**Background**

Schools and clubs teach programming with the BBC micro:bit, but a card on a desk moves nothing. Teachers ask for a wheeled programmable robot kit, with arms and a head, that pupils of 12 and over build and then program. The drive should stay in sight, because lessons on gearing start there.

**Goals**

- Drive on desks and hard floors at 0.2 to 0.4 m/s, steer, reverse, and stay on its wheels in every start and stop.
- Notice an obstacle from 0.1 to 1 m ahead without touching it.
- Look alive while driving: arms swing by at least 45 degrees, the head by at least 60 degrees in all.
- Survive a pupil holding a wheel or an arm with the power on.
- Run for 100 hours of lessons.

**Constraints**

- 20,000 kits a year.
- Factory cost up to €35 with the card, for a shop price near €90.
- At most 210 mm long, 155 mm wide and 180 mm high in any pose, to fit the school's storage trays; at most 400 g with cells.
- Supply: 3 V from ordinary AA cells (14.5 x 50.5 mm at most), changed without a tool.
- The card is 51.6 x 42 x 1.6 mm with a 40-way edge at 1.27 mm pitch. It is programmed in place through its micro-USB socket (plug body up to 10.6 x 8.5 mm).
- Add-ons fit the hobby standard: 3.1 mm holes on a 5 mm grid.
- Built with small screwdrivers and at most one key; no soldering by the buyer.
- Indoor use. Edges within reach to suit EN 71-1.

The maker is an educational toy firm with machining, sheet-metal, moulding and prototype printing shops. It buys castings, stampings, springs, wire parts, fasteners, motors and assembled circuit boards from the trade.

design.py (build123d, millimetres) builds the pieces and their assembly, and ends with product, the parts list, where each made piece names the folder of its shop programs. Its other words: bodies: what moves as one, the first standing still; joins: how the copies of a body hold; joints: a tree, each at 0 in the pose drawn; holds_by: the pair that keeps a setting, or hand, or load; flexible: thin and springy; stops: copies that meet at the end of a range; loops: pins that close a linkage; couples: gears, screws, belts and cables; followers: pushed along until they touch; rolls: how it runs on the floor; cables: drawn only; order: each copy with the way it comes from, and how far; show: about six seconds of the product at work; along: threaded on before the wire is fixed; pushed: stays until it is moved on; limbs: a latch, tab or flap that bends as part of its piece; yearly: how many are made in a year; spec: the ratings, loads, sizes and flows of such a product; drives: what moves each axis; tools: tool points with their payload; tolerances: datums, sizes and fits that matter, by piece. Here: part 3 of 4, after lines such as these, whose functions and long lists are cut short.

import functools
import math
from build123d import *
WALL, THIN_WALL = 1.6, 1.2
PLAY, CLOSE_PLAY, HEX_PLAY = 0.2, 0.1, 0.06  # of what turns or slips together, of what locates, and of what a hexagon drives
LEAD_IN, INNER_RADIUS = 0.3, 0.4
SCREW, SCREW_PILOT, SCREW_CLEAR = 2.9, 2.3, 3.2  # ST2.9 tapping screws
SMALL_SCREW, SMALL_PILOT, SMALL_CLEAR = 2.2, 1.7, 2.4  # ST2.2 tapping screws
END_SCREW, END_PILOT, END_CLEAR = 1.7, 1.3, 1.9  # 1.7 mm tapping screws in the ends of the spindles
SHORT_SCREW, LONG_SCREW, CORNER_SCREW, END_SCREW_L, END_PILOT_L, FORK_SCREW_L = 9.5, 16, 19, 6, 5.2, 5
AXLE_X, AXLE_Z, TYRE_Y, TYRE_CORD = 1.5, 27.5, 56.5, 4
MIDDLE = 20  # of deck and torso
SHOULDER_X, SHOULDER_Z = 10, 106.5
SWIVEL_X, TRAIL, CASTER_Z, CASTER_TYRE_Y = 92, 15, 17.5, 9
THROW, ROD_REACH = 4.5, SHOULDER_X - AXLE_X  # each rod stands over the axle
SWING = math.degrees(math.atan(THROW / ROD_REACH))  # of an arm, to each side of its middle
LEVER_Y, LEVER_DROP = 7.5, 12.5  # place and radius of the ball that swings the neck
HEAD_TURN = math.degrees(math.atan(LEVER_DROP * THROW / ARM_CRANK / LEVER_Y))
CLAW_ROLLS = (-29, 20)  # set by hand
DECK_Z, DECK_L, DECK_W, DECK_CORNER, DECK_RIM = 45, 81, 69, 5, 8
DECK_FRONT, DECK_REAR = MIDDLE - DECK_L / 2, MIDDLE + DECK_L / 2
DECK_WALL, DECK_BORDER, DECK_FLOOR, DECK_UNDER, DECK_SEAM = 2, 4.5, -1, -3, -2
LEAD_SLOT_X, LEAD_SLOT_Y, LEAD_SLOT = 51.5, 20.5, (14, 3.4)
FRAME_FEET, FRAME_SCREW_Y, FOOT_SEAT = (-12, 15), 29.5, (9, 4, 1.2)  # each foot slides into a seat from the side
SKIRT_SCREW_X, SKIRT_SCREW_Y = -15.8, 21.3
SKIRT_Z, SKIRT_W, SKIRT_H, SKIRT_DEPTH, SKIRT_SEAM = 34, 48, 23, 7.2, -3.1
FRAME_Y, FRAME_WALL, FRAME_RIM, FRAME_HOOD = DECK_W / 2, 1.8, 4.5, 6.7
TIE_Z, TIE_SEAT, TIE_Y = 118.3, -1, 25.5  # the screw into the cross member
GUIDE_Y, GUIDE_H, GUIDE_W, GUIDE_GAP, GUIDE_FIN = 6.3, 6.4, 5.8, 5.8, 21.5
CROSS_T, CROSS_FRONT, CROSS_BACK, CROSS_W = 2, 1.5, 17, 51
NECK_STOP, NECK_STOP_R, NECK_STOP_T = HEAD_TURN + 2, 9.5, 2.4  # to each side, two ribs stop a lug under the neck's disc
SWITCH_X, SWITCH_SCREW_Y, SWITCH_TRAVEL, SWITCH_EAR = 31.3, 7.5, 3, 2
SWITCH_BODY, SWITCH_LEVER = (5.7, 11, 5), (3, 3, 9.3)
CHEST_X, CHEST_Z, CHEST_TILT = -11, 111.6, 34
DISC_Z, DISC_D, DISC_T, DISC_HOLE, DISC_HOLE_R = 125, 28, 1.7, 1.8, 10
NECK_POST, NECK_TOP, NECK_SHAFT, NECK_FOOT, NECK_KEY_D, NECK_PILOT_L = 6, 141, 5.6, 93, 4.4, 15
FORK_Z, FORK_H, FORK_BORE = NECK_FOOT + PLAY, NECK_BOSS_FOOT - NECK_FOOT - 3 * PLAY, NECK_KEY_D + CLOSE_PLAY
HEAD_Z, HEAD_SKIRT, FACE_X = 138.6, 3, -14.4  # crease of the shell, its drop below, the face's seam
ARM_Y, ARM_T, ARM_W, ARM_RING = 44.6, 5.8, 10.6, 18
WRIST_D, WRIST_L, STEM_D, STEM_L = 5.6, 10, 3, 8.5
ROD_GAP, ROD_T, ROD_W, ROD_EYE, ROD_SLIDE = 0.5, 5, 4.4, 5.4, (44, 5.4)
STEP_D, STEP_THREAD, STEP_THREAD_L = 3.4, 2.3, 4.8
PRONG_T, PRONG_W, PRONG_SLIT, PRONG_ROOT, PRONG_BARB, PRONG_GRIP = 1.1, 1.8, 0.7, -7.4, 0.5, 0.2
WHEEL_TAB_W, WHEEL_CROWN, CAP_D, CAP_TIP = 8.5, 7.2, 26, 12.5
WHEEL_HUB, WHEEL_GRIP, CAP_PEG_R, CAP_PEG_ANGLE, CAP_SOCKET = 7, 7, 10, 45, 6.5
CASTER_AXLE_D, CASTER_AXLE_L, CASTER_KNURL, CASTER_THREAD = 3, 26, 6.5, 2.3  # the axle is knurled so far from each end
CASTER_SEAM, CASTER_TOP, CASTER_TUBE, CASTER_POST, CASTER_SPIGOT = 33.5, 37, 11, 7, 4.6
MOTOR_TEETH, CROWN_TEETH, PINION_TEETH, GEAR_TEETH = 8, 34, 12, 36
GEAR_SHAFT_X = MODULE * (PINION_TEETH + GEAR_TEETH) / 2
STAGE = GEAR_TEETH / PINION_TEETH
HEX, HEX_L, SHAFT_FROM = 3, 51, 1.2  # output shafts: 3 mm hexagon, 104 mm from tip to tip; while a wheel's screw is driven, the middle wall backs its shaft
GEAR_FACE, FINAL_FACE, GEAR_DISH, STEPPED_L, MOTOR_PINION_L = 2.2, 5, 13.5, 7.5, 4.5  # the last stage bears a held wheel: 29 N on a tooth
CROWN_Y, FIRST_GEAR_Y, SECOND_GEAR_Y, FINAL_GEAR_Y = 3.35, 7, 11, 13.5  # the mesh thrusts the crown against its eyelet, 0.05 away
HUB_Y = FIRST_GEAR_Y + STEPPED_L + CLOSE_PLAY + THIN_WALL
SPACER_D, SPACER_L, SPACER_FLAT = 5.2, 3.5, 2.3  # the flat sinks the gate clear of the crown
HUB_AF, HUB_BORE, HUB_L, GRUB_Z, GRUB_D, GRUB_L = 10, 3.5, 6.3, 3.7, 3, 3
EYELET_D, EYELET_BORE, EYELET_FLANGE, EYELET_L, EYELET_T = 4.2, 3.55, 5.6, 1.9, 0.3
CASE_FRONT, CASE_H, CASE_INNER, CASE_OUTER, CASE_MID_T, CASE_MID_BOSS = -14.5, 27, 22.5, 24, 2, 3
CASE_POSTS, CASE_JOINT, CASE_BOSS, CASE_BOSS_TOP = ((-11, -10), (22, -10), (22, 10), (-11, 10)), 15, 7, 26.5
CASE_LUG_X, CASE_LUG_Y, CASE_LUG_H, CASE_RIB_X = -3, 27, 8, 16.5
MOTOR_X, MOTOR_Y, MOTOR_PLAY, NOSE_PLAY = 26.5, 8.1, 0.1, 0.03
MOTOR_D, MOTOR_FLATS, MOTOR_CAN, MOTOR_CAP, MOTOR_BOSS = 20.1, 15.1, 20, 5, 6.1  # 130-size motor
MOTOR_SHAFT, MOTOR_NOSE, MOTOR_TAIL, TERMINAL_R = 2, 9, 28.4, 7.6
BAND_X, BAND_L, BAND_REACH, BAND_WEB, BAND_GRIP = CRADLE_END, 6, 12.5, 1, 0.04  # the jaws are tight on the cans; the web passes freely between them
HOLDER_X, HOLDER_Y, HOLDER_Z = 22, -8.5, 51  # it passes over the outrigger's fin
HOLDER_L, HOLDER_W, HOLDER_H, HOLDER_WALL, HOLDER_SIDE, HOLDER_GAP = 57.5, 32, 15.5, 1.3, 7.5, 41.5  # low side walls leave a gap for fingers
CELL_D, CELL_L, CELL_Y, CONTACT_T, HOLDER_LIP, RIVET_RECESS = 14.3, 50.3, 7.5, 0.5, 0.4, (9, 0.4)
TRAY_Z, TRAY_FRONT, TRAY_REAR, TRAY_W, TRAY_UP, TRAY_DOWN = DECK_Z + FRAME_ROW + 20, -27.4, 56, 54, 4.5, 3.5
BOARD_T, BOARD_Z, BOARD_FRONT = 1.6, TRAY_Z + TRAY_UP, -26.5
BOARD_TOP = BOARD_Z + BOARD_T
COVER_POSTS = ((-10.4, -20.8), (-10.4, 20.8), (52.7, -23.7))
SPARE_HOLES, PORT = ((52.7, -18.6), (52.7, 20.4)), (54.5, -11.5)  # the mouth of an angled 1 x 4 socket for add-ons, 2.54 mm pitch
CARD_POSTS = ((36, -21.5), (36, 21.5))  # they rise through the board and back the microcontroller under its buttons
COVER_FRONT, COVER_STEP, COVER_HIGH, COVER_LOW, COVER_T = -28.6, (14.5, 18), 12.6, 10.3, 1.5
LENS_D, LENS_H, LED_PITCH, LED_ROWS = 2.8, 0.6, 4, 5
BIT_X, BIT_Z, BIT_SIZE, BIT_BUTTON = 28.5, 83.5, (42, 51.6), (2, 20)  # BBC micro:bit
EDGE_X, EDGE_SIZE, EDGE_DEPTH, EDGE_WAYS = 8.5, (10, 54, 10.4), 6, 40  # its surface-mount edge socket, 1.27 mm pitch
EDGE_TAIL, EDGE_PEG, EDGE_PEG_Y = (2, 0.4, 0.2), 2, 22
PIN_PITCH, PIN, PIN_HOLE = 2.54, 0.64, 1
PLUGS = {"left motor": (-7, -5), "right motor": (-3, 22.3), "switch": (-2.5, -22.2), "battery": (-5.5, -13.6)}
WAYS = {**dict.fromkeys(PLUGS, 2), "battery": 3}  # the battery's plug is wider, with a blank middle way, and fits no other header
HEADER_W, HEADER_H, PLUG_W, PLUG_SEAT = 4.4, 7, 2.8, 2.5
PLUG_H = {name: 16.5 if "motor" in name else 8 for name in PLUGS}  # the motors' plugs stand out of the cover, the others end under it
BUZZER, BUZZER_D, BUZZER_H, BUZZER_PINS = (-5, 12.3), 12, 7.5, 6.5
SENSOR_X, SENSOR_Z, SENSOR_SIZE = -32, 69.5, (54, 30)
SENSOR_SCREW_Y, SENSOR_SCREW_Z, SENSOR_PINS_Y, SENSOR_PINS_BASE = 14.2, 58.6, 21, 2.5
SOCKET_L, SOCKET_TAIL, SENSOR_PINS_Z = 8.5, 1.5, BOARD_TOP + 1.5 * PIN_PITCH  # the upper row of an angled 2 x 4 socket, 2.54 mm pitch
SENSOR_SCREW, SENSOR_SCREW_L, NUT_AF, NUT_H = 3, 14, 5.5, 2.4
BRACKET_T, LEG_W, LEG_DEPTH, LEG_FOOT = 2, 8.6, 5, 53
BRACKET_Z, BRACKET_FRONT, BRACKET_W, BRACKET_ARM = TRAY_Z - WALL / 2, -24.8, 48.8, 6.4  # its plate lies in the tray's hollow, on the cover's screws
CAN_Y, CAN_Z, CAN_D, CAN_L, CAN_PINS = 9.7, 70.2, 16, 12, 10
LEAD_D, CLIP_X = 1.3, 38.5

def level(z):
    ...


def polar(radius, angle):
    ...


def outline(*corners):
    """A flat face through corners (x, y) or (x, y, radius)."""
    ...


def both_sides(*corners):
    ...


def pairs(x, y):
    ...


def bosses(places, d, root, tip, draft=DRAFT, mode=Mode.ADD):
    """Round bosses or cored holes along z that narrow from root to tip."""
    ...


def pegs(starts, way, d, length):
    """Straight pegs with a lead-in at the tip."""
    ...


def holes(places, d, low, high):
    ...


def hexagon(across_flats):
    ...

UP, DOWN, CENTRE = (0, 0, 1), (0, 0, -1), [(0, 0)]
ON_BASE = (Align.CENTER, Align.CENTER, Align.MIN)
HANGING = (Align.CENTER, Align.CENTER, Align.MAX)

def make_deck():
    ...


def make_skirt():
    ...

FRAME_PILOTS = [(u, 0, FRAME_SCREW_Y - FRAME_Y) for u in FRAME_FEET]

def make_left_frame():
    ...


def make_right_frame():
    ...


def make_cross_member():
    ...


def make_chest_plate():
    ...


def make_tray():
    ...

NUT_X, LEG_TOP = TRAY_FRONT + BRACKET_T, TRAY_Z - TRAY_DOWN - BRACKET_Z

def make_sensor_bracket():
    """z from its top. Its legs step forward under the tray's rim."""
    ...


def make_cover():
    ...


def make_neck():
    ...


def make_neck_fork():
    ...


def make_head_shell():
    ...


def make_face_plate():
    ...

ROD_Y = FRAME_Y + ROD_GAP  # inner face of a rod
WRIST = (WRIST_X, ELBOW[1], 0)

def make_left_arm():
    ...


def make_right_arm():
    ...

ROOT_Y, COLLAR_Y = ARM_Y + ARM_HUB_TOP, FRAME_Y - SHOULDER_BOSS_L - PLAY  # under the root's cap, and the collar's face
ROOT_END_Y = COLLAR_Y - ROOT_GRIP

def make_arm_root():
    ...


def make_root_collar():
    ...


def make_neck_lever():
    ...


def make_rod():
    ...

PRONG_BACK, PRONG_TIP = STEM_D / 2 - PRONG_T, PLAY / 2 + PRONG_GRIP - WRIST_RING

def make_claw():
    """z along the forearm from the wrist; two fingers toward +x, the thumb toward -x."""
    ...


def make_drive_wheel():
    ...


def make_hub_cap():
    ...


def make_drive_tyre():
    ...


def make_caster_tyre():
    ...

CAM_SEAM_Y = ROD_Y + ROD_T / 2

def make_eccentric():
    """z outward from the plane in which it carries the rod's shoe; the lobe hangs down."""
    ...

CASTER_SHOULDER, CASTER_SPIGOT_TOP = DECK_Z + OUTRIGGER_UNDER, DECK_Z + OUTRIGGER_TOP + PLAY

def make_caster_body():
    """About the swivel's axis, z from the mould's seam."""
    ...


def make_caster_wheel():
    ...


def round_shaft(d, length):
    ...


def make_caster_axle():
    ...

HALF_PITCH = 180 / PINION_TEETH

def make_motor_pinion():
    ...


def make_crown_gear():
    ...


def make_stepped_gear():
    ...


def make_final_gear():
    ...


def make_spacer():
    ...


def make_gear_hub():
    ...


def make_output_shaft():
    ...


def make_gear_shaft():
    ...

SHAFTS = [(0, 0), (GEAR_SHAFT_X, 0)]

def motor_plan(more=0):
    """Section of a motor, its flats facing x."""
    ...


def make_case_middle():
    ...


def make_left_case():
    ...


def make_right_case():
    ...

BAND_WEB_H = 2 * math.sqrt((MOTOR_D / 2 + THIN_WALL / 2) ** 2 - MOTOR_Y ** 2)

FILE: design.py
def make_motor_band():
    """Two jaws on a web between the motors; z along them."""
    with BuildPart() as band:
        with BuildSketch() as plan:
            with Locations((-MOTOR_Y, 0), (MOTOR_Y, 0)):
                add(motor_plan(THIN_WALL))
                Circle(MOTOR_D / 2 - BAND_GRIP, mode=Mode.SUBTRACT)
            Rectangle(BAND_WEB, BAND_WEB_H)
            Rectangle(2 * BAND_REACH, 2 * MOTOR_D, mode=Mode.INTERSECT)
        extrude(plan.sketch, BAND_L / 2, both=True)
        chamfer(band.faces().sort_by(Axis.Z)[0].edges().filter_by(GeomType.CIRCLE).group_by(SortBy.RADIUS)[0], LEAD_IN)
    return band.part


# Boards, bare

def board_pins(x, y, count, along_x=False):
    steps = [(k - (count - 1) / 2) * PIN_PITCH for k in range(count)]
    return [(x + s, y) if along_x else (x, y + s) for s in steps]


def plug_pins(name):
    pins = board_pins(*PLUGS[name], WAYS[name])
    return [pins[0], pins[-1]]


SENSOR_SOCKET_X = SENSOR_X + BOARD_T + SENSOR_PINS_BASE  # its mouth
SOCKET_ROWS = [SOCKET_L + SOCKET_TAIL + row * PIN_PITCH for row in (0, 1)]
EDGE_TAILS = [(-EDGE_SIZE[0] / 2 - EDGE_TAIL[0] / 2, ((EDGE_WAYS - 1) / 2 - k) * PIN_PITCH / 2) for k in range(EDGE_WAYS)]
CANS = [(x, CAN_Z - SENSOR_Z) for x in (-CAN_Y, CAN_Y)]
SENSOR_HOLES = [(x, SENSOR_SCREW_Z - SENSOR_Z) for x in (-SENSOR_SCREW_Y, SENSOR_SCREW_Y)]
PORT_PINS = board_pins(PORT[0] - SOCKET_ROWS[0], PORT[1], 4)
BUZZER_HOLES = [(BUZZER[0] + side * BUZZER_PINS / 2, BUZZER[1]) for side in (1, -1)]
SENSOR_HEADER = (SENSOR_PINS_Y, SENSOR_PINS_Z - SENSOR_Z)

def make_drive_board():
    with BuildPart() as board:
        with BuildSketch() as plan:
            with Locations(((BOARD_FRONT + TRAY_REAR) / 2, 0)):
                RectangleRounded(TRAY_REAR - BOARD_FRONT, TRAY_W, 1)
        extrude(plan.sketch, BOARD_T)
        holes([*COVER_POSTS, *SPARE_HOLES, *CARD_POSTS], SCREW_CLEAR, 0, BOARD_T)
        holes(pairs(EDGE_X, EDGE_PEG_Y), EDGE_PEG + CLOSE_PLAY, 0, BOARD_T)
        sensor = [p for x in SOCKET_ROWS for p in board_pins(SENSOR_SOCKET_X + x, SENSOR_PINS_Y, 4)]
        holes([*[p for name in PLUGS for p in plug_pins(name)], *sensor, *PORT_PINS, *BUZZER_HOLES], PIN_HOLE, 0, BOARD_T)
    return board.part


def make_sensor_board():
    """The transducers stand on its underside, which faces forward."""
    with BuildPart() as board:
        with BuildSketch() as plan:
            RectangleRounded(*SENSOR_SIZE, 0.5)
        extrude(plan.sketch, BOARD_T)
        holes(SENSOR_HOLES, SCREW_CLEAR, 0, BOARD_T)
        holes([*board_pins(*SENSOR_HEADER, 4, True), *[(x + s * CAN_PINS / 2, y) for x, y in CANS for s in (-1, 1)]], PIN_HOLE, 0, BOARD_T)
    return board.part


# Bought parts

def pan_screw(head_d, head_h, shank):
    """A cross-recessed pan head on z = 0, over the shank's profile (r, z)."""
    with BuildPart() as screw:
        with BuildSketch(Plane.XZ) as section:
            add(outline((0, head_h), (head_d / 2, head_h, 0.6 * head_h), (head_d / 2, 0), *shank, (0, shank[-1][1])))
        revolve(section.sketch, Axis.Z)
        with BuildSketch(Plane.XZ) as wing:
            add(outline(*both_sides((0.08 * head_d, 0.3 * head_h), (0.28 * head_d, head_h))))
        for angle in (0, 90):
            extrude(Rot(0, 0, angle) * wing.sketch, 0.06 * head_d, both=True, mode=Mode.SUBTRACT)
    return screw.part


def tapping_shank(d, length, start=0):
    return [(d / 2, -start), (d / 2, 0.8 * d - start - length), (0.1 * d, -start - length)]


def make_short_screw():
    return pan_screw(5.5, 2.4, tapping_shank(SCREW, SHORT_SCREW))


def make_long_screw():
    return pan_screw(5.5, 2.4, tapping_shank(SCREW, LONG_SCREW))


def make_corner_screw():
    return pan_screw(5.5, 2.4, tapping_shank(SCREW, CORNER_SCREW))


def make_small_screw():
    return pan_screw(4.2, 1.8, tapping_shank(SMALL_SCREW, SHORT_SCREW))


def make_end_screw():
    return pan_screw(3.2, 1.3, tapping_shank(END_SCREW, END_SCREW_L))


def make_switch_screw():
    return pan_screw(4, 1.6, [(1, 0), (1, -4)])


def make_sensor_screw():
    return pan_screw(5.6, 2.4, [(SENSOR_SCREW / 2, 0), (SENSOR_SCREW / 2, -SENSOR_SCREW_L)])


def make_sensor_nut():
    with BuildPart() as nut:
        extrude(hexagon(NUT_AF), NUT_H)
        add(round_shaft(NUT_AF + 3 * LEAD_IN, NUT_H), mode=Mode.INTERSECT)
        holes(CENTRE, SENSOR_SCREW, 0, NUT_H)
    return nut.part


STEP_L = ARM_Y + ARM_T / 2 + 0.1 - ROD_Y - ROD_T


def make_step_screw():
    return pan_screw(5.5, 2, [(STEP_D / 2, 0), (STEP_D / 2, -STEP_L), (STEP_THREAD / 2, -STEP_L), (STEP_THREAD / 2, -STEP_L - STEP_THREAD_L)])


def washer_screw(washer_d, washer_t, head_d, head_h, shank):
    with BuildPart() as screw:
        add(pan_screw(head_d, head_h, shank))
        Cylinder(washer_d / 2, washer_t, align=ON_BASE)
    return screw.part


def make_caster_screw():
    return washer_screw(7.2, 0.6, 5, 2.2, tapping_shank(CASTER_THREAD, 8))


def make_fork_screw():
    return washer_screw(6, 0.35, 3.2, 1.3, tapping_shank(END_SCREW, FORK_SCREW_L))


def make_grub_screw():
    with BuildPart() as screw:
        pegs([(0, 0, 0)], DOWN, GRUB_D, GRUB_L)
        extrude(hexagon(1.5), -1.2, mode=Mode.SUBTRACT)
    return screw.part


def make_eyelet():
    with BuildPart() as eyelet:
        Cylinder(EYELET_FLANGE / 2, EYELET_T, align=ON_BASE)
        Cylinder(EYELET_D / 2, EYELET_L, align=HANGING)
        holes(CENTRE, EYELET_BORE, -EYELET_L, EYELET_T)
    return eyelet.part


def make_motor_can():
    with BuildPart() as can:
        extrude(motor_plan(), -MOTOR_CAN)
        fillet(can.faces().sort_by(Axis.Z)[-1].edges(), 0.9)
        Cylinder(MOTOR_BOSS / 2, 1.6, align=ON_BASE)
        holes(CENTRE, MOTOR_SHAFT + 0.04, -MOTOR_CAN, 1.6)
    return can.part


def make_motor_end_cap():
    back = -MOTOR_CAN - MOTOR_CAP
    with BuildPart() as cap:
        extrude(level(-MOTOR_CAN) * motor_plan(), -MOTOR_CAP)
        bosses(CENTRE, 10, back, back - 2.3, 5)
        with BuildSketch(level(back - 2.3)) as vents:
            for start in (55, 235):
                SlotArc(CenterArc((0, 0), 3.3, start, 70, mode=Mode.PRIVATE), 0.9)
        extrude(vents.sketch, 1, mode=Mode.SUBTRACT)
        holes(pairs(0, MOTOR_D / 2), 3, back, back + 2)
        with Locations(*[(x, y, back) for x, y in pairs(0, TERMINAL_R)]):
            Box(2, 0.4, 2, align=HANGING)  # terminals
        holes(CENTRE, MOTOR_SHAFT + 0.04, -MOTOR_TAIL, -MOTOR_CAN)
    return cap.part


def make_motor_rotor():
    with BuildPart() as rotor:
        with Locations((0, 0, -MOTOR_TAIL)):
            add(round_shaft(MOTOR_SHAFT, MOTOR_TAIL + MOTOR_NOSE))
    return rotor.part


CELL_Z = HOLDER_WALL + CELL_D / 2
HOLDER_END = HOLDER_L / 2 - HOLDER_WALL


def make_cell_holder():
    with BuildPart() as holder:
        with BuildSketch(Plane.YZ) as end:
            add(outline(*both_sides((HOLDER_W / 2, 0, 0.5), (HOLDER_W / 2, HOLDER_H, 6))))
        extrude(end.sketch, HOLDER_L / 2, both=True)
        with BuildSketch(Plane.YZ) as beds:
            with Locations((-CELL_Y, CELL_Z), (CELL_Y, CELL_Z)):
                Circle(CELL_D / 2)
            with Locations((0, CELL_Z + HOLDER_H / 2)):
                Rectangle(2 * (CELL_Y - HOLDER_LIP) + CELL_D, HOLDER_H)  # the cells snap in past the lips
        extrude(beds.sketch, HOLDER_END, both=True, mode=Mode.SUBTRACT)
        with Locations((0, 0, HOLDER_SIDE)):
            Box(HOLDER_GAP, 2 * HOLDER_W, HOLDER_H, align=ON_BASE, mode=Mode.SUBTRACT)
        with Locations(*[Plane((end * HOLDER_L / 2, y, CELL_Z), z_dir=(end, 0, 0)) for end in (-1, 1) for y in (-CELL_Y, CELL_Y)]):
            Cylinder(RIVET_RECESS[0] / 2, RIVET_RECESS[1], align=HANGING, mode=Mode.SUBTRACT)
    return holder.part


def make_cell_contacts():
    length = 2 * HOLDER_END - CELL_L - CONTACT_T
    turns, wire = 6, 0.8
    with BuildPart() as contacts:
        for y, way in ((-CELL_Y, 1), (CELL_Y, -1)):
            with Locations(Plane((-way * HOLDER_END, y, CELL_Z), z_dir=(way, 0, 0))):
                for k in range(turns):  # the conical spring, whose last turn presses on the cell
                    with Locations((0, 0, wire / 2 + k * (length + 0.3 - wire) / (turns - 1))):
                        Torus(4.3 - 0.4 * k, wire / 2)
            with Locations(Plane((way * HOLDER_END, y, CELL_Z), z_dir=(-way, 0, 0))):
                Cylinder(3, CONTACT_T, align=ON_BASE)
            for end in (-1, 1):
                with Locations(Plane((end * (HOLDER_L / 2 - RIVET_RECESS[1]), y, CELL_Z), z_dir=(end, 0, 0))), PolarLocations(1.5, 6):
                    Cylinder(0.8, RIVET_RECESS[1], align=ON_BASE)  # the rivet's split end
    return contacts.part


def make_cell():
    with BuildPart() as cell:
        Cylinder(CELL_D / 2, CELL_L - 1.2, align=ON_BASE)
        chamfer(cell.edges().filter_by(GeomType.CIRCLE), 0.4)
        Cylinder(2.55, CELL_L, align=ON_BASE)
    return cell.part


def make_switch_body():
    with BuildPart() as body:
        Box(*SWITCH_BODY, align=HANGING)
        with BuildSketch() as plate:
            SlotCenterToCenter(2 * SWITCH_SCREW_Y, SWITCH_BODY[0] - 1, rotation=90)
        extrude(plate.sketch, -1.4)
        bosses(pairs(0, SWITCH_SCREW_Y), 3.2, 0, -SWITCH_EAR)
        holes(pairs(0, SWITCH_SCREW_Y), 2, -SWITCH_EAR, 0)
        Box(SWITCH_LEVER[0] + 0.1, SWITCH_LEVER[1] + SWITCH_TRAVEL, 2.05, align=HANGING, mode=Mode.SUBTRACT)
        with Locations((0, 0, -SWITCH_BODY[2])), GridLocations(0, 3, 1, 3):
            Box(1.4, 0.4, 2.5, align=HANGING)  # terminals
    return body.part


def make_switch_lever():
    with BuildPart() as lever:
        with Locations((0, 0, -2)):
            Box(*SWITCH_LEVER[:2], SWITCH_LEVER[2] + 2, align=ON_BASE)
        chamfer(lever.faces().sort_by(Axis.Z)[-1].edges(), 0.2)
    return lever.part


def make_microcontroller():
    with BuildPart() as bit:
        with BuildSketch() as plan:
            RectangleRounded(*BIT_SIZE, 3)
        extrude(plan.sketch, BOARD_T)
        with Locations((8, -14, 0), (6, 9, 0)):  # processor with its radio, and interface chip
            Box(6, 6, 1, align=HANGING)
        with Locations(*[(x, y, BOARD_T + 3.5) for x, y in pairs(*BIT_BUTTON)]):
            Cylinder(1.7, 1.5, align=ON_BASE)
    return bit.part


def make_microcontroller_leds():
    with BuildPart() as leds:
        with Locations((BIT_BUTTON[0], 0, BOARD_T)), GridLocations(LED_PITCH, LED_PITCH, LED_ROWS, LED_ROWS):
            Box(2, 1.25, 0.8, align=ON_BASE)
    return leds.part


def make_microcontroller_buttons():
    with BuildPart() as buttons:
        with Locations(*[(x, y, BOARD_T) for x, y in pairs(*BIT_BUTTON)]):
            Box(6, 6, 3.5, align=ON_BASE)
        with Locations((BIT_SIZE[0] / 2 - 1.5, 9.5, 0)):  # reset
            Box(4.5, 6, 4.2, align=HANGING)
    return buttons.part


def make_microcontroller_usb():
    with BuildPart() as usb:
        with BuildSketch(Plane.YZ.offset(BIT_SIZE[0] / 2 + 1.3)) as shell:
            add(outline(*both_sides((3.75, 0), (3.75, -1.6), (2.8, -2.6))))
        extrude(shell.sketch, -5.5)
        with BuildSketch(Plane.YZ.offset(BIT_SIZE[0] / 2 + 1.3)) as mouth:
            add(outline(*both_sides((3.45, -0.3), (3.45, -1.5), (2.7, -2.3))))
            with Locations((0, -1)):
                Rectangle(5, 0.6, mode=Mode.SUBTRACT)
        extrude(mouth.sketch, -4, mode=Mode.SUBTRACT)
    return usb.part


def make_microcontroller_inlet():
    with BuildPart() as inlet:
        with Locations((BIT_SIZE[0] / 2 - 2.5, 17.5, 0)):
            Box(7, 7.9, 5.4, align=HANGING)
        with Locations((BIT_SIZE[0] / 2 - 1.5, 17.5, -0.9)):
            Box(5.2, 5.4, 3.6, align=HANGING, mode=Mode.SUBTRACT)
    return inlet.part


def make_edge_socket():
    with BuildPart() as edge:
        Box(*EDGE_SIZE, align=ON_BASE)
        with Locations((EDGE_SIZE[0] / 2, 0, BIT_Z - BOARD_TOP + 0.02)):
            Box(2 * EDGE_DEPTH, BIT_SIZE[1] - 0.04, BOARD_T - 0.04, align=ON_BASE, mode=Mode.SUBTRACT)
        with Locations(*EDGE_TAILS):
            Box(*EDGE_TAIL, align=ON_BASE)
        pegs([(x, y, 0) for x, y in pairs(0, EDGE_PEG_Y)], DOWN, EDGE_PEG, BOARD_T)
    return edge.part


def plug_plan(ways, more):
    with BuildSketch() as plan:
        Rectangle(PLUG_W + more, ways * PIN_PITCH + 0.3 + more)
        with Locations((PLUG_W / 2, 0)):  # the key
            Rectangle(0.9 + more, 1.2 + more)
    return plan.sketch


def header(ways):
    with BuildPart() as body:
        Box(HEADER_W, ways * PIN_PITCH + 1.9, HEADER_H, align=ON_BASE)
        extrude(level(PLUG_SEAT) * plug_plan(ways, 0), HEADER_H, mode=Mode.SUBTRACT)
        with Locations(*pairs(0, (ways - 1) * PIN_PITCH / 2)):
            Box(PIN, PIN, BOARD_T + 1.4, align=HANGING)
    return body.part


def plug(name):
    with BuildPart() as body:
        extrude(plug_plan(WAYS[name], 0.02), PLUG_H[name])
        holes(board_pins(0, 0, WAYS[name]), LEAD_D + 0.3, PLUG_H[name] - 3, PLUG_H[name])
    return body.part


def make_header():
    return header(WAYS["switch"])


def make_motor_plug():
    return plug("left motor")


def make_switch_plug():
    return plug("switch")


def make_battery_header():
    return header(WAYS["battery"])


def make_battery_plug():
    return plug("battery")


def make_sensor_pins():
    with BuildPart() as pins:
        Box(4 * PIN_PITCH, PIN_PITCH, SENSOR_PINS_BASE, align=ON_BASE)
        with Locations(*[(x, y, -BOARD_T - 1.2) for x, y in board_pins(0, 0, 4, True)]):
            Box(PIN, PIN, BOARD_T + 1.2 + SENSOR_PINS_BASE + 6, align=ON_BASE)
    return pins.part


def angled_socket(rows):
    with BuildPart() as body:
        Box(SOCKET_L, 4 * PIN_PITCH + 0.4, rows * PIN_PITCH, align=(Align.MIN, Align.CENTER, Align.MIN))
        for row, x in enumerate(SOCKET_ROWS[:rows]):
            with Locations(*[(0, y, (row + 0.5) * PIN_PITCH) for _, y in board_pins(0, 0, 4)]):
                Box(x + PIN / 2, PIN, PIN, align=(Align.MIN, Align.CENTER, Align.CENTER))
                Box(13, PIN - 0.02, PIN - 0.02, mode=Mode.SUBTRACT)
                with Locations((x, 0)):
                    Box(PIN, PIN, (row + 0.5) * PIN_PITCH + BOARD_T + 1.4, align=HANGING)
    return body.part


def make_sensor_socket():
    return angled_socket(2)


def make_add_on_socket():
    return angled_socket(1)


def make_buzzer():
    with BuildPart() as buzzer:
        Cylinder(BUZZER_D / 2, BUZZER_H, align=ON_BASE)
        fillet(buzzer.edges().sort_by(Axis.Z)[-1], 0.4)
        holes(CENTRE, 2, BUZZER_H - 1.5, BUZZER_H)
        with GridLocations(BUZZER_PINS, 0, 2, 1):
            Cylinder(0.35, BOARD_T + 1.4, align=HANGING)
    return buzzer.part


def make_transducer():
    with BuildPart() as can:
        Cylinder(CAN_D / 2, CAN_L, align=ON_BASE)
        fillet(can.edges().sort_by(Axis.Z)[-1], 0.6)
        holes(CENTRE, CAN_D - 2.8, CAN_L - 1, CAN_L)
        with Locations((-CAN_PINS / 2, 0), (CAN_PINS / 2, 0)):
            Cylinder(0.4, BOARD_T + 1.2, align=HANGING)
    return can.part


def make_transducer_mesh():
    with BuildPart() as mesh:
        with Locations((0, 0, CAN_L - 1)):
            Cylinder(CAN_D / 2 - 1.4, 0.4, align=ON_BASE)
    return mesh.part


def left(x, y, z, turn=0):
    """A place on the left side, y out from the middle: the piece's z points outward and its y up."""
    return Location((x, -y, z), (90, 0, turn))


def right(x, y, z, turn=0):
    """The place of a mirrored piece on the right side."""
    return Location((x, y, z), (90, 0, turn))


def both_trains(place):
    """The right drive train is the left one turned over about the robot's length."""
    return [place, Pos(0, 0, AXLE_Z) * Rot(180, 0, 0) * Pos(0, 0, -AXLE_Z) * place]


def on_shaft(x, y, turn=0):
    return both_trains(left(AXLE_X + x, y, AXLE_Z, turn))


def toward(at, way):
    return Plane(at, z_dir=way).location


TURNED_OVER = Rot(0, 180, 0)
GEARBOX = left(AXLE_X, 0, AXLE_Z)
LEFT_ARM, RIGHT_ARM = left(SHOULDER_X, ARM_Y, SHOULDER_Z), right(SHOULDER_X, ARM_Y, SHOULDER_Z, -2 * SWING)
WRISTS = [arm * Plane(WRIST, x_dir=(0, 1, 0), z_dir=(-1, 0, 0)).location for arm in (LEFT_ARM, RIGHT_ARM)]
CLAWS = [wrist * Rot(0, 0, roll) for wrist, roll in zip(WRISTS, CLAW_ROLLS)]
ROD_TOPS = (SHOULDER_Z - THROW, SHOULDER_Z + THROW)
HEAD = Location((SHOULDER_X, 0, 0), (0, 0, HEAD_TURN))
MOTORS = both_trains(Plane((AXLE_X + MOTOR_X, -MOTOR_Y, AXLE_Z), x_dir=(0, 1, 0), z_dir=(-1, 0, 0)).location)
HOLDER = Location((HOLDER_X, HOLDER_Y, HOLDER_Z))
SENSOR = Plane((SENSOR_X, 0, SENSOR_Z), x_dir=(0, 1, 0), z_dir=(1, 0, 0)).location
CASTER_X = SWIVEL_X + TRAIL

if __name__ == "__main__":
    short_screw, long_screw, small_screw, end_screw = make_short_screw(), make_long_screw(), make_small_screw(), make_end_screw()
    switch_screw, step_screw, grub_screw, sensor_screw, sensor_nut = make_switch_screw(), make_step_screw(), make_grub_screw(), make_sensor_screw(), make_sensor_nut()
    eyelet, spacer, stepped_gear, crown_gear, final_gear, motor_pinion = make_eyelet(), make_spacer(), make_stepped_gear(), make_crown_gear(), make_final_gear(), make_motor_pinion()
    gear_hub, output_shaft, gear_shaft, motor_can, motor_end_cap, motor_rotor = make_gear_hub(), make_output_shaft(), make_gear_shaft(), make_motor_can(), make_motor_end_cap(), make_motor_rotor()
    eccentric, drive_wheel, hub_cap, drive_tyre, caster_wheel, caster_tyre = make_eccentric(), make_drive_wheel(), make_hub_cap(), make_drive_tyre(), make_caster_wheel(), make_caster_tyre()
    rod, arm_root, claw, cell, narrow_header, motor_plug, transducer, mesh = make_rod(), make_arm_root(), make_claw(), make_cell(), make_header(), make_motor_plug(), make_transducer(), make_transducer_mesh()
    caster_places = [left(CASTER_X, CASTER_TYRE_Y, CASTER_Z, 30), right(CASTER_X, CASTER_TYRE_Y, CASTER_Z, 30) * TURNED_OVER]
    cans = [SENSOR * Pos(x, y) * Rot(180, 0, 0) for x, y in CANS]
    bit = Location((BIT_X, 0, BIT_Z))
    assembly = Compound(children=[
        Location((0, 0, DECK_Z)) * make_deck(),  # Deck-1
        Plane((DECK_FRONT, 0, SKIRT_Z), x_dir=(0, -1, 0), z_dir=(-1, 0, 0)).location * make_skirt(),  # Skirt-1
        *[Pos(x, y, DECK_Z + DECK_FLOOR) * small_screw for x, y in pairs(SKIRT_SCREW_X, SKIRT_SCREW_Y)],  # Skirt screw
        GEARBOX * make_case_middle(),  # Case middle-1
        GEARBOX * make_left_case(),  # Left case-1
        GEARBOX * make_right_case(),  # Right case-1
        *[toward((AXLE_X + x, s * CASE_OUTER, AXLE_Z + z), (0, s, 0)) * long_screw for s in (-1, 1) for x, z in CASE_POSTS[:3]],  # Case screw
        *[Pos(x, y, DECK_Z + DECK_FLOOR) * short_screw for x, y in pairs(AXLE_X + CASE_LUG_X, CASE_LUG_Y)],  # Gearbox screw
        *[place * eyelet for x, _ in SHAFTS for place in on_shaft(x, CASE_MID_BOSS)],  # Inner eyelet
        *[place * TURNED_OVER * eyelet for x, _ in SHAFTS for place in on_shaft(x, CASE_INNER)],  # Outer eyelet
        *[place * output_shaft for place in on_shaft(0, SHAFT_FROM)],  # Output shaft
        *[place * gear_shaft for place in on_shaft(GEAR_SHAFT_X, SHAFT_FROM)],  # Gear shaft
        *[place * crown_gear for place in on_shaft(GEAR_SHAFT_X, CROWN_Y)],  # Crown gear
        *[place * stepped_gear for place in on_shaft(0, FIRST_GEAR_Y) + on_shaft(GEAR_SHAFT_X, SECOND_GEAR_Y, HALF_PITCH)],  # Stepped gear
        *[place * final_gear for place in on_shaft(0, FINAL_GEAR_Y)],  # Final gear
        *[place * spacer for place in on_shaft(0, FIRST_GEAR_Y - CLOSE_PLAY - SPACER_L) + on_shaft(GEAR_SHAFT_X, SECOND_GEAR_Y + STEPPED_L + CLOSE_PLAY)],  # Spacer
        *[place * gear_hub for place in on_shaft(0, HUB_Y)],  # Gear hub
        *[place * Pos(0, HEX / 2 + GRUB_L, GRUB_Z) * Rot(-90, 0, 0) * grub_screw for place in on_shaft(0, HUB_Y)],  # Grub screw
        *[place * motor_can for place in MOTORS],  # Motor can
        *[place * motor_end_cap for place in MOTORS],  # Motor end cap
        *[place * motor_rotor for place in MOTORS],  # Motor rotor
        *[place * Pos(0, 0, MOTOR_NOSE - MOTOR_PINION_L) * motor_pinion for place in MOTORS],  # Motor pinion
        Plane((AXLE_X + BAND_X + BAND_L / 2, 0, AXLE_Z), x_dir=(0, 1, 0), z_dir=(1, 0, 0)).location * make_motor_band(),  # Motor band-1
        *[place * eccentric for place in on_shaft(0, CAM_SEAM_Y)],  # Eccentric
        *[place * drive_wheel for place in on_shaft(0, TYRE_Y)],  # Drive wheel
        *[place * hub_cap for place in on_shaft(0, TYRE_Y + WHEEL_CROWN - WALL, CAP_PEG_ANGLE)],  # Hub cap
        *[place * drive_tyre for place in on_shaft(0, TYRE_Y)],  # Drive tyre
        *[place * switch_screw for place in on_shaft(0, SHAFT_FROM + HEX_L + THIN_WALL)],  # Wheel screw
        Location((SWIVEL_X, 0, CASTER_SEAM)) * make_caster_body(),  # Caster body-1
        Location((SWIVEL_X, 0, CASTER_SPIGOT_TOP)) * make_caster_screw(),  # Caster screw-1
        left(CASTER_X, -CASTER_AXLE_L / 2, CASTER_Z) * make_caster_axle(),  # Caster axle-1
        *[place * caster_wheel for place in caster_places],  # Caster wheel
        *[place * caster_tyre for place in caster_places],  # Caster tyre
        HOLDER * make_cell_holder(),  # Cell holder-1
        HOLDER * make_cell_contacts(),  # Cell contacts-1
        *[HOLDER * toward((-way * (CELL_L + CONTACT_T - HOLDER_END), -way * CELL_Y, CELL_Z), (way, 0, 0)) * cell for way in (1, -1)],  # Cell
        left(MIDDLE, FRAME_Y, DECK_Z) * make_left_frame(),  # Left frame-1
        right(MIDDLE, FRAME_Y, DECK_Z) * make_right_frame(),  # Right frame-1
        *[toward((MIDDLE + u, s * FRAME_SCREW_Y, DECK_Z + DECK_UNDER), DOWN) * short_screw for s in (-1, 1) for u, _, _ in FRAME_PILOTS],  # Frame screw
        Location((MIDDLE, 0, TIE_Z)) * make_cross_member(),  # Cross member-1
        *[toward((MIDDLE, s * (FRAME_Y + TIE_SEAT), TIE_Z), (0, s, 0)) * long_screw for s in (-1, 1)],  # Tie screw
        Plane((CHEST_X, 0, CHEST_Z), x_dir=(0, -1, 0), z_dir=(polar(1, 180 - CHEST_TILT)[0], 0, polar(1, 180 - CHEST_TILT)[1])).location * make_chest_plate(),  # Chest plate-1
        Location((SWITCH_X, 0, TIE_Z)) * make_switch_body(),  # Switch body-1
        Location((SWITCH_X, -SWITCH_TRAVEL / 2, TIE_Z)) * make_switch_lever(),  # Switch lever-1
        *[Pos(x, y, TIE_Z + CROSS_T) * switch_screw for x, y in pairs(SWITCH_X, SWITCH_SCREW_Y)],  # Switch screw
        Location((0, 0, TRAY_Z)) * make_tray(),  # Tray-1
        Location((0, 0, BOARD_Z)) * make_drive_board(),  # Drive board-1
        Location((EDGE_X, 0, BOARD_TOP)) * make_edge_socket(),  # Edge socket-1
        *[Pos(*PLUGS[name], BOARD_TOP) * narrow_header for name in PLUGS if name != "battery"],  # Header
        *[Pos(*PLUGS[name], BOARD_TOP + PLUG_SEAT) * motor_plug for name in ("left motor", "right motor")],  # Motor plug
        Location((*PLUGS["switch"], BOARD_TOP + PLUG_SEAT)) * make_switch_plug(),  # Switch plug-1
        Location((*PLUGS["battery"], BOARD_TOP)) * make_battery_header(),  # Battery header-1
        Location((*PLUGS["battery"], BOARD_TOP + PLUG_SEAT)) * make_battery_plug(),  # Battery plug-1
        Location((SENSOR_SOCKET_X, SENSOR_PINS_Y, BOARD_TOP)) * make_sensor_socket(),  # Sensor socket-1
        Location((*PORT, BOARD_TOP), (0, 0, 180)) * make_add_on_socket(),  # Add-on socket-1
        Location((*BUZZER, BOARD_TOP)) * make_buzzer(),  # Buzzer-1
        bit * make_microcontroller(),  # Microcontroller-1
        bit * make_microcontroller_leds(),  # LED matrix-1
        bit * make_microcontroller_buttons(),  # Buttons-1
        bit * make_microcontroller_usb(),  # USB socket-1
        bit * make_microcontroller_inlet(),  # Battery inlet-1
        Location((0, 0, BOARD_TOP)) * make_cover(),  # Cover-1
        Location((0, 0, BRACKET_Z)) * make_sensor_bracket(),  # Sensor bracket-1
        *[toward((x, y, BRACKET_Z - BRACKET_T), DOWN) * long_screw for x, y in COVER_POSTS[:2]],  # Cover screw
        Location((*COVER_POSTS[2], BOARD_TOP + COVER_LOW)) * make_corner_screw(),  # Corner screw-1
        SENSOR * make_sensor_board(),  # Sensor board-1
        SENSOR * Pos(*SENSOR_HEADER, BOARD_T) * make_sensor_pins(),  # Sensor pins-1
        *[place * transducer for place in cans],  # Transducer
        *[place * mesh for place in cans],  # Transducer mesh
        *[SENSOR * toward((x, y, 0), DOWN) * sensor_screw for x, y in SENSOR_HOLES],  # Sensor screw
        *[SENSOR * Location((x, y, NUT_X - SENSOR_X), (0, 0, 30)) * sensor_nut for x, y in SENSOR_HOLES],  # Sensor nut
        LEFT_ARM * make_left_arm(),  # Left arm-1
        RIGHT_ARM * make_right_arm(),  # Right arm-1
        *[place * arm_root for place in (left(SHOULDER_X, ROOT_Y, SHOULDER_Z, SWING), right(SHOULDER_X, ROOT_Y, SHOULDER_Z, -SWING) * TURNED_OVER)],  # Arm root
        right(SHOULDER_X, COLLAR_Y, SHOULDER_Z, -SWING) * TURNED_OVER * make_root_collar(),  # Root collar-1
        left(SHOULDER_X, LEVER_Y, SHOULDER_Z, SWING) * make_neck_lever(),  # Neck lever-1
        *[toward((SHOULDER_X, s * (ROOT_END_Y - WALL), SHOULDER_Z), (0, -s, 0)) * end_screw for s in (-1, 1)],  # Root screw
        *[place * rod for place in (left(AXLE_X, CAM_SEAM_Y, ROD_TOPS[0]), right(AXLE_X, CAM_SEAM_Y, ROD_TOPS[1]) * TURNED_OVER)],  # Rod
        *[toward((AXLE_X, s * (ROD_Y + ROD_T + STEP_L), z), (0, s, 0)) * step_screw for s, z in zip((-1, 1), ROD_TOPS)],  # Step screw
        *[place * claw for place in CLAWS],  # Claw
        HEAD * Pos(0, 0, DISC_Z) * make_neck(),  # Neck-1
        HEAD * Pos(0, 0, FORK_Z) * make_neck_fork(),  # Neck fork-1
        HEAD * toward((0, 0, NECK_FOOT), DOWN) * make_fork_screw(),  # Fork screw-1
        HEAD * Pos(0, 0, HEAD_Z) * make_head_shell(),  # Head shell-1
        HEAD * Plane((FACE_X, 0, HEAD_Z), x_dir=(0, -1, 0), z_dir=(-1, 0, 0)).location * make_face_plate(),  # Face plate-1
        HEAD * Pos(0, 0, NECK_TOP + WALL) * short_screw,  # Head screw-1
    ])


def moulded(folder, material, finish):
    return {"folder": folder, "material": material, "finish": finish}


def tapping(d, start, end, pitch=0.9):
    return [{"male": True, "d": d, "pitch": -pitch, "from": [0, 0, start], "to": [0, 0, end]}]


def both(*names):
    return [f"{name}-{n}" for name in names for n in (1, 2)]


def copies(name, count):
    return [f"{name}-{n + 1}" for n in range(count)]


def put(what, way=None, travel=30):
    return {"put": [what] if isinstance(what, str) else what, **({"from": way, "travel": travel} if way else {})}


def hinge(name, on, moves, at, axis, **more):
    return {"name": name, "type": "hinge", "on": on, "moves": moves, "at": list(at), "axis": list(axis), **more}


def lead(colour, *points):
    """A lead through points (x, y, z), heading at each from the one before toward the one after."""
    ways = [(Vector(points[min(k + 1, len(points) - 1)]) - Vector(points[max(k - 1, 0)])).normalized() for k in range(len(points))]
    return {"d": LEAD_D, "finish": f"{colour} pvc", "through": [["chassis", list(p), [round(v, 2) for v in way]] for p, way in zip(points, ways)]}


def into_plug(name, pin, *approach):
    x, y = plug_pins(name)[pin]
    top = BOARD_TOP + PLUG_SEAT + PLUG_H[name]
    return [*approach, (x, y, max(top, BOARD_TOP + COVER_HIGH) + 0.5), (x, y, top - 2.5)]


WHITE, GREY, YELLOW, GREEN, CLEAR = "#f2f2f2 plastic", "#a4a6a8 plastic", "#e8b414 plastic", "#0c7a4c plastic", "clear"
MOTOR = "small brushed DC motor 130, leads, 3 V, 12300 rpm"
BIT = "BBC micro:bit microcontroller module, 3.3 V"
SWITCH = "panel slide switch SPDT, leads, 3 A, M2 ears 15 apart"
HOLDER_NAME = "battery holder 2 x AA, leads, 3 V"
TRANSDUCER = "ultrasonic transducer 40 kHz, 16 mm"
LEFTWARD, RIGHTWARD, REARWARD, FORWARD = (0, -1, 0), (0, 1, 0), (1, 0, 0), (-1, 0, 0)
TYRE_RUN = 2 * math.pi * AXLE_Z
SIDES = (("left", 1, -1), ("right", 2, 1))  # name, number of its copies, sign of y
MOTOR_BACK = AXLE_X + MOTOR_X + MOTOR_CAN + MOTOR_CAP

NECK_RANGE = [-NECK_STOP - HEAD_TURN, NECK_STOP - HEAD_TURN]
HEADER_COPIES, PLUG_COPIES = [*copies("Header", 3), "Battery header-1"], [*both("Motor plug"), "Switch plug-1", "Battery plug-1"]
SOLDERED = ["Edge socket-1", "Sensor socket-1", "Add-on socket-1", "Buzzer-1", *HEADER_COPIES]
# The caster lifts at about 0.3 g of braking. So the drive board's controller ramps each change of speed (0.08 g), and pauses before it reverses
RAMP_SECONDS, PAUSE_SECONDS = 0.4, 0.3


def side_bodies(side, n):
    return {
        f"{side} wheel": [f"{name}-{n}" for name in ("Output shaft", "Final gear", "Gear hub", "Grub screw", "Eccentric", "Drive wheel", "Hub cap", "Drive tyre", "Wheel screw")],
        f"{side} second gear": [f"Stepped gear-{n + 2}"],
        f"{side} first gear": [f"Stepped gear-{n}"],
        f"{side} crown": [f"Crown gear-{n}"],
        f"{side} rotor": [f"Motor rotor-{n}", f"Motor pinion-{n}"],
        f"{side} arm": [f"{side.title()} arm-1", f"Arm root-{n}", "Neck lever-1" if n == 1 else "Root collar-1", f"Root screw-{n}"],
        f"{side} rod": [f"Rod-{n}", f"Step screw-{n}"],
        f"{side} claw": [f"Claw-{n}"],
    }


def side_joins(side, n):
    return [
        [f"Motor pinion-{n}", f"Motor rotor-{n}", "press"], ["Motor band-1", f"Motor can-{n}", "press"],
        [f"Hub cap-{n}", f"Drive wheel-{n}", "snap"],
        [f"Drive tyre-{n}", f"Drive wheel-{n}", "press"], [f"Caster tyre-{n}", f"Caster wheel-{n}", "press"],  # stretched on over the tabs
        [f"Caster wheel-{n}", "Caster axle-1", "press"],
        *[[f"Inner eyelet-{k}", "Case middle-1", "press"] for k in (n, n + 2)], *[[f"Outer eyelet-{k}", f"{side.title()} case-1", "press"] for k in (n, n + 2)],
        [f"Arm root-{n}", f"{side.title()} arm-1", "press"], ["Neck lever-1" if n == 1 else "Root collar-1", f"Arm root-{n}", "press"],  # against play; a screw holds them
        [f"Cell-{n}", "Cell holder-1", "snap"], [f"Transducer-{n}", "Sensor board-1", "solder"],
    ]


def side_joints(side, n, s):
    axle, shaft, wrist = (AXLE_X, s * TYRE_Y, AXLE_Z), (AXLE_X + GEAR_SHAFT_X, s * SECOND_GEAR_Y, AXLE_Z), WRISTS[n - 1]
    return [
        hinge(f"{side} wheel", "chassis", f"{side} wheel", axle, LEFTWARD),
        hinge(f"{side} second gear", "chassis", f"{side} second gear", shaft, LEFTWARD),
        hinge(f"{side} first gear", "chassis", f"{side} first gear", (AXLE_X, s * FIRST_GEAR_Y, AXLE_Z), LEFTWARD),
        hinge(f"{side} crown", "chassis", f"{side} crown", shaft, LEFTWARD),
        hinge(f"{side} motor", "chassis", f"{side} rotor", (AXLE_X + MOTOR_X, s * MOTOR_Y, AXLE_Z), REARWARD),
        hinge(f"{side} shoulder", "chassis", f"{side} arm", (SHOULDER_X, s * ARM_Y, SHOULDER_Z), (0, 1, 0), range=[-1, 2 * SWING + 1] if n == 1 else [-2 * SWING - 1, 1]),
        # this is the driven swing: a hand can lift the arm some 5 degrees more, its rod off the eccentric, to the frame's peg
        hinge(f"{side} rod", f"{side} arm", f"{side} rod", (AXLE_X, s * CAM_SEAM_Y, ROD_TOPS[n - 1]), (0, 1, 0)),
        {"name": f"{side} wrist", "type": "turn-slide", "on": f"{side} arm", "moves": f"{side} claw", "at": list(wrist.position), "axis": list(wrist.z_axis.direction),
         "range": {"turn": [-180, 180], "slide": [0, STEM_L]}, "comes_out": True, "holds_by": [f"{side} prong", f"{side.title()} arm-1"]},
    ]


def claw_prong(side, n):
    place = CLAWS[n - 1]
    return {"name": f"{side} prong", "of": f"Claw-{n}", "box": [[-STEM_D, PRONG_BACK - PLAY, PRONG_ROOT], [STEM_D, STEM_D, PRONG_TIP + PLAY]],
            "at": list((place * Pos(0, PRONG_BACK + PRONG_T / 2, PRONG_ROOT)).position), "axis": list(place.x_axis.direction), "range": [0, 6]}


def rod_loops(side, s):
    slot = lambda body, z, along: {"between": [f"{side} rod", body], "type": "slot", "at": [AXLE_X, s * CAM_SEAM_Y, z], "axis": [0, 1, 0], "along": list(along)}
    return [slot("chassis", DECK_Z + GUIDE_Y, UP), slot(f"{side} wheel", AXLE_Z + s * THROW, REARWARD)]


def side_couples(side, n, s):
    return [
        {"follows": f"{side} second gear", "drive": f"{side} wheel", "ratio": -STAGE, "between": [f"Stepped gear-{n + 2}", f"Final gear-{n}"]},
        {"follows": f"{side} first gear", "drive": f"{side} second gear", "ratio": -STAGE, "between": [f"Stepped gear-{n}", f"Stepped gear-{n + 2}"]},
        {"follows": f"{side} crown", "drive": f"{side} first gear", "ratio": -STAGE, "between": [f"Crown gear-{n}", f"Stepped gear-{n}"]},
        {"follows": f"{side} motor", "drive": f"{side} crown", "ratio": -s * CROWN_TEETH / MOTOR_TEETH, "between": [f"Motor pinion-{n}", f"Crown gear-{n}"]},
    ]


def train_steps(side, n, s):
    out, first_screw = (0, s, 0), 3 * n - 2
    stack = [f"Gear shaft-{n}", f"Crown gear-{n}", f"Output shaft-{n}", f"Spacer-{n}", f"Stepped gear-{n}", f"Stepped gear-{n + 2}", f"Final gear-{n}", f"Spacer-{n + 2}"]
    return [
        put([f"Inner eyelet-{n}", f"Inner eyelet-{n + 2}"], out), *[put(name, out, 60) for name in stack],
        {"group": f"{side} hub", "steps": [put(f"Gear hub-{n}"), put(f"Grub screw-{n}", (0, 0, -s))]}, put(f"@{side} hub", out, 60),  # tightened on the shaft; the dry patch on its thread locks it
        {"group": f"{side} motor", "steps": [put([f"Motor can-{n}", f"Motor end cap-{n}", f"Motor rotor-{n}"]), put(f"Motor pinion-{n}", FORWARD)]},
        put(f"@{side} motor", REARWARD, 45),
        {"group": f"{side} case", "steps": [put(f"{side.title()} case-1"), put([f"Outer eyelet-{n}", f"Outer eyelet-{n + 2}"], (0, -s, 0))]},
        put(f"@{side} case", out, 60), put([f"Case screw-{first_screw + k}" for k in range(3)], out),
    ]


def cross_steps():
    """The cross member goes onto the left frame; then the neck drops in, and its fork goes up over the lever's ball."""
    return [{"group": "cross member", "steps": [put("Cross member-1"), put(["Switch body-1", "Switch lever-1"], DOWN), put(both("Switch screw"), UP)]},
            put("@cross member", RIGHTWARD, 55), put("Tie screw-1", LEFTWARD), put("Neck-1", UP, 45), put("Neck fork-1", DOWN), put("Fork screw-1", DOWN)]


def arm_steps(side, n, s):
    out = (0, s, 0)
    return {"group": f"{side} side", "steps": [
        put(f"{side.title()} frame-1"), put(f"Rod-{n}", DOWN, 80),
        {"group": f"{side} arm", "steps": [put(f"{side.title()} arm-1"), put(f"Claw-{n}", tuple(WRISTS[n - 1].z_axis.direction)), put(f"Arm root-{n}", out, 40)]},
        put(f"@{side} arm", out, 40), put(f"Step screw-{n}", out), put("Neck lever-1" if n == 1 else "Root collar-1", (0, -s, 0)), put(f"Root screw-{n}", (0, -s, 0)),
        *(cross_steps() if n == 1 else [])]}


def wheel_steps(side, n, s):
    out = (0, s, 0)
    return [put(f"Eccentric-{n}", out), {"group": f"{side} wheel", "steps": [put(f"Drive wheel-{n}"), put(f"Hub cap-{n}", out), put(f"Drive tyre-{n}", out)]}, put(f"@{side} wheel", out), put(f"Wheel screw-{n}", out)]


def motor_leads(side, s):
    top, bottom = [(MOTOR_BACK + 1.5, s * MOTOR_Y, AXLE_Z + k * TERMINAL_R) for k in (1, -1)]
    slot = lambda k: [(LEAD_SLOT_X, s * (LEAD_SLOT_Y + 3 + k), DECK_Z - 8), (LEAD_SLOT_X, s * (LEAD_SLOT_Y + 3 + k), DECK_Z)]
    climb = lambda k: [(46 + k / 2, s * 26.2, 51 + k), (38 + k / 2, s * 26.2, 60 + k), (32.5 + k, s * 28.6, 66 + k / 2), (26 + k, s * 29, 80), (18 + k, s * 29, 91),
                       (8, s * 26, 96 + k), (2, s * 20 + 3 + k, 101 + k / 2)]
    return [lead("red", top, (MOTOR_BACK + 5, s * 11, 31), (MOTOR_BACK + 4, s * 18, 28), *slot(-1), *into_plug(f"{side} motor", 0, *climb(-1))),
            lead("black", bottom, (MOTOR_BACK + 4, s * 11, 14), (MOTOR_BACK + 3, s * 19, 11), (MOTOR_BACK, s * 23, 22), *slot(1), *into_plug(f"{side} motor", 1, *climb(1)))]


def supply_leads():
    cells = [(HOLDER_X + HOLDER_L / 2 + 0.2, HOLDER_Y + y, HOLDER_Z + CELL_Z) for y in (-CELL_Y, CELL_Y)]
    terminals = [(SWITCH_X, y, TIE_Z - SWITCH_BODY[2] - 2) for y in (0, 3)]
    clip = lambda k: [(CLIP_X - k * LEAD_D / 2, -TRAY_W / 2 - LEAD_D / 2, TRAY_Z + z) for z in (-4, 0, 4)]
    slack = lambda k: [(47 + k / 1.5, -29, 75), (46.5 + k / 1.5, -29, 60), (43, -29, 54 - k / 1.5), (39 - k / 1.5, -28.8, 60), *clip(k)]  # lets the holder draw out
    climb = lambda k: [(61, -15 + k, 70 + k), (58.5, -24 + k, 77 + k), (52, -28.6, 80 + k), *slack(k), (36 - k, -28.6, 88), (28, -23 + k, 93.5), (16, -18.5 + k, 94), (6, -16.5 + k, 95.5), (-1.5, -14.5 + 1.7 * k, 95.3)]
    fall = lambda k: [(30, -1 + 2 * k, 105), (26 + k, -9, 100), (19 + k, -15 - k, 98), (10, -21.5 - k, 97), (1.5, -22.2 - 1.3 * k, 95.3)]
    return [lead("red", cells[0], (54, -13, 55), (59, -8, 54), (63, -7, 62), *into_plug("battery", 1, *climb(1))),
            lead("black", cells[1], (54, -2, 56), (58, -4, 53), (61, -9, 61), *into_plug("battery", 0, *climb(-1))),
            lead("red", terminals[0], *into_plug("switch", 1, *fall(-1))), lead("red", terminals[1], *into_plug("switch", 0, *fall(1)))]


product = {
    "name": "Microcomputer robot, wheeled type",
    "yearly": 20000,
    "pieces": {
        **{name: moulded(name.lower().replace(" ", "_"), "ABS", GREY) for name in (
            "Deck", "Skirt", "Cross member", "Chest plate", "Neck", "Head shell", "Face plate", "Caster body", "Sensor bracket")},
        **{name: moulded(name.lower().replace(" ", "_"), "ABS", WHITE) for name in (
            "Left frame", "Right frame", "Tray", "Left arm", "Right arm", "Root collar", "Neck lever", "Rod", "Hub cap", "Caster wheel")},
        **{name: moulded(name.lower().replace(" ", "_"), "PA6", WHITE) for name in ("Eccentric", "Drive wheel")},  # nylon bears the hexagon's corners
        **{name: moulded(name.lower().replace(" ", "_"), "PC", CLEAR) for name in ("Case middle", "Left case", "Right case", "Motor band")},
        "Arm root": moulded("arm_root", "acetal (POM)", WHITE),
        "Claw": moulded("claw", "acetal (POM)", WHITE),  # acetal, for its prong to keep its spring
        "Neck fork": moulded("neck_fork", "acetal (POM)", GREY),
        "Cover": moulded("cover", "PC", "#4a4660 clear plastic"),
        "Drive tyre": moulded("drive_tyre", "rubber NR", "black rubber"),
        "Caster tyre": moulded("caster_tyre", "rubber NR", "black rubber"),
        "Motor pinion": moulded("motor_pinion", "PA6", "#a860c8 plastic"),
        "Crown gear": moulded("crown_gear", "acetal (POM)", YELLOW),
        "Stepped gear": moulded("stepped_gear", "acetal (POM)", "#2c34a8 plastic"),
        "Final gear": moulded("final_gear", "acetal (POM)", YELLOW),
        "Spacer": moulded("spacer", "acetal (POM)", YELLOW),
        "Gear hub": {"folder": "gear_hub", "material": "brass C360", "finish": "brass"},
        "Output shaft": {"folder": "output_shaft", "material": "free-cutting steel 11SMnPb30", "finish": "nickel"},
        "Gear shaft": {"folder": "gear_shaft", "material": "cold-heading steel C10C", "finish": "nickel"},
        "Caster axle": {"folder": "caster_axle", "material": "cold-heading steel C10C", "finish": "nickel"},
        "Drive board": {"folder": "drive_board", "material": "FR4", "finish": GREEN},
        "Sensor board": {"folder": "sensor_board", "material": "FR4", "finish": GREEN},
        **{name: {"bought": f"TAPPING {SCREW}x{SHORT_SCREW}"} for name in ("Gearbox screw", "Frame screw", "Head screw")},
        **{name: {"bought": f"TAPPING {SCREW}x{LONG_SCREW}"} for name in ("Case screw", "Tie screw", "Cover screw")},
        "Corner screw": {"bought": f"TAPPING {SCREW}x{CORNER_SCREW}"},
        "Sensor screw": {"bought": f"ISO7045 M{SENSOR_SCREW}x{SENSOR_SCREW_L}"},
        "Sensor nut": {"bought": f"ISO4032 M{SENSOR_SCREW}"},
        "Skirt screw": {"bought": f"TAPPING {SMALL_SCREW}x{SHORT_SCREW}"},
        "Root screw": {"bought": f"TAPPING {END_SCREW}x{END_SCREW_L}"},
        "Fork screw": {"bought": f"cross-recessed washer-head tapping screw {END_SCREW} x {FORK_SCREW_L}", "material": "steel", "finish": "zinc steel", "grams": 0.2, "threads": tapping(END_SCREW, 0, -FORK_SCREW_L, 0.6)},
        **{name: {"bought": "ISO7045 M2x4"} for name in ("Switch screw", "Wheel screw")},  # these and the grub screws are ordered with a dry locking patch
        "Grub screw": {"bought": f"ISO4026 M{GRUB_D}x{GRUB_L}"},
        "Step screw": {"bought": "cross-recessed shoulder tapping screw 2.3 x 12", "material": "steel", "finish": "zinc steel", "grams": 1, "threads": tapping(STEP_THREAD, -STEP_L, -STEP_L - STEP_THREAD_L)},
        "Caster screw": {"bought": f"cross-recessed washer-head tapping screw {CASTER_THREAD} x 8", "material": "steel", "finish": "blackened steel", "grams": 0.7, "threads": tapping(CASTER_THREAD, 0, -8)},
        **{name: {"bought": f"brass bearing eyelet {EYELET_BORE} x {EYELET_D} x {EYELET_L + EYELET_T:g}", "material": "brass", "finish": "brass", "grams": 0.1} for name in ("Inner eyelet", "Outer eyelet")},
        "Motor can": {"bought": MOTOR, "material": "steel", "finish": "zinc steel", "grams": 15},
        "Motor end cap": {"bought": MOTOR, "material": "nylon", "finish": YELLOW, "grams": 1.5},
        "Motor rotor": {"bought": MOTOR, "material": "steel", "finish": "steel", "grams": 0.9},
        "Cell holder": {"bought": HOLDER_NAME, "material": "PP", "finish": "black plastic", "grams": 6.5},
        "Cell contacts": {"bought": HOLDER_NAME, "material": "spring steel, nickel plated", "finish": "nickel", "grams": 1, "flexible": True},
        "Cell": {"bought": "CELL AA", "finish": "#b8923a paint", "grams": 23},
        "Switch body": {"bought": SWITCH, "material": "steel", "finish": "zinc steel", "grams": 1.3,
                        "threads": [{"male": False, "d": 2, "pitch": 0.4, "from": [x, y, 0], "to": [x, y, -SWITCH_EAR]} for x, y in pairs(0, SWITCH_SCREW_Y)]},
        "Switch lever": {"bought": SWITCH, "material": "POM", "finish": "black plastic", "grams": 0.15},
        "Microcontroller": {"bought": BIT, "material": "FR4", "finish": "black plastic", "grams": 7},
        "LED matrix": {"bought": BIT, "material": "epoxy", "finish": "#e02020 plastic", "grams": 0.1},
        "Buttons": {"bought": BIT, "material": "nylon", "finish": "#7a5848 plastic", "grams": 0.6},
        "USB socket": {"bought": BIT, "material": "steel", "finish": "nickel", "grams": 0.3},
        "Battery inlet": {"bought": BIT, "material": "nylon", "finish": "#efe6cc plastic", "grams": 0.3},
        "Edge socket": {"bought": "card edge socket for micro:bit, 40-way, right angle, surface mount with pegs and solder ears", "material": "nylon", "finish": "black plastic", "grams": 6},
        "Header": {"bought": "keyed pin header 1x2, 2.54 mm pitch, 3 A", "material": "nylon", "finish": "black plastic", "grams": 0.25},
        "Motor plug": {"bought": "keyed crimp plug 1x2, 2.54 mm pitch, long, 3 A", "material": "nylon", "finish": "black plastic", "grams": 0.4},
        "Switch plug": {"bought": "keyed crimp plug 1x2, 2.54 mm pitch, short, 3 A", "material": "nylon", "finish": "black plastic", "grams": 0.2},
        "Battery header": {"bought": "keyed pin header 1x3, 2.54 mm pitch, middle pin left out, 3 A", "material": "nylon", "finish": "black plastic", "grams": 0.3},
        "Battery plug": {"bought": "keyed crimp plug 1x3, 2.54 mm pitch, short, 3 A", "material": "nylon", "finish": "black plastic", "grams": 0.3},
        "Sensor pins": {"bought": "pin header, male 1x4, 2.54 mm pitch, 3 A", "material": "brass", "finish": "nickel", "grams": 0.25},
        "Sensor socket": {"bought": "pin header, female 2x4, 2.54 mm pitch, angled", "material": "nylon", "finish": "black plastic", "grams": 0.7},
        "Add-on socket": {"bought": "pin header, female 1x4, 2.54 mm pitch, angled", "material": "nylon", "finish": "black plastic", "grams": 0.35},
        "Buzzer": {"bought": f"magnetic buzzer {BUZZER_D} x {BUZZER_H}, 3 V, 42 ohm, pins {BUZZER_PINS} mm apart", "material": "PBT", "finish": "black plastic", "grams": 1.6},
        "Transducer": {"bought": TRANSDUCER, "material": "aluminium", "finish": "aluminium", "grams": 2},
        "Transducer mesh": {"bought": TRANSDUCER, "material": "steel", "finish": "#38383a paint", "grams": 0.1},
    },
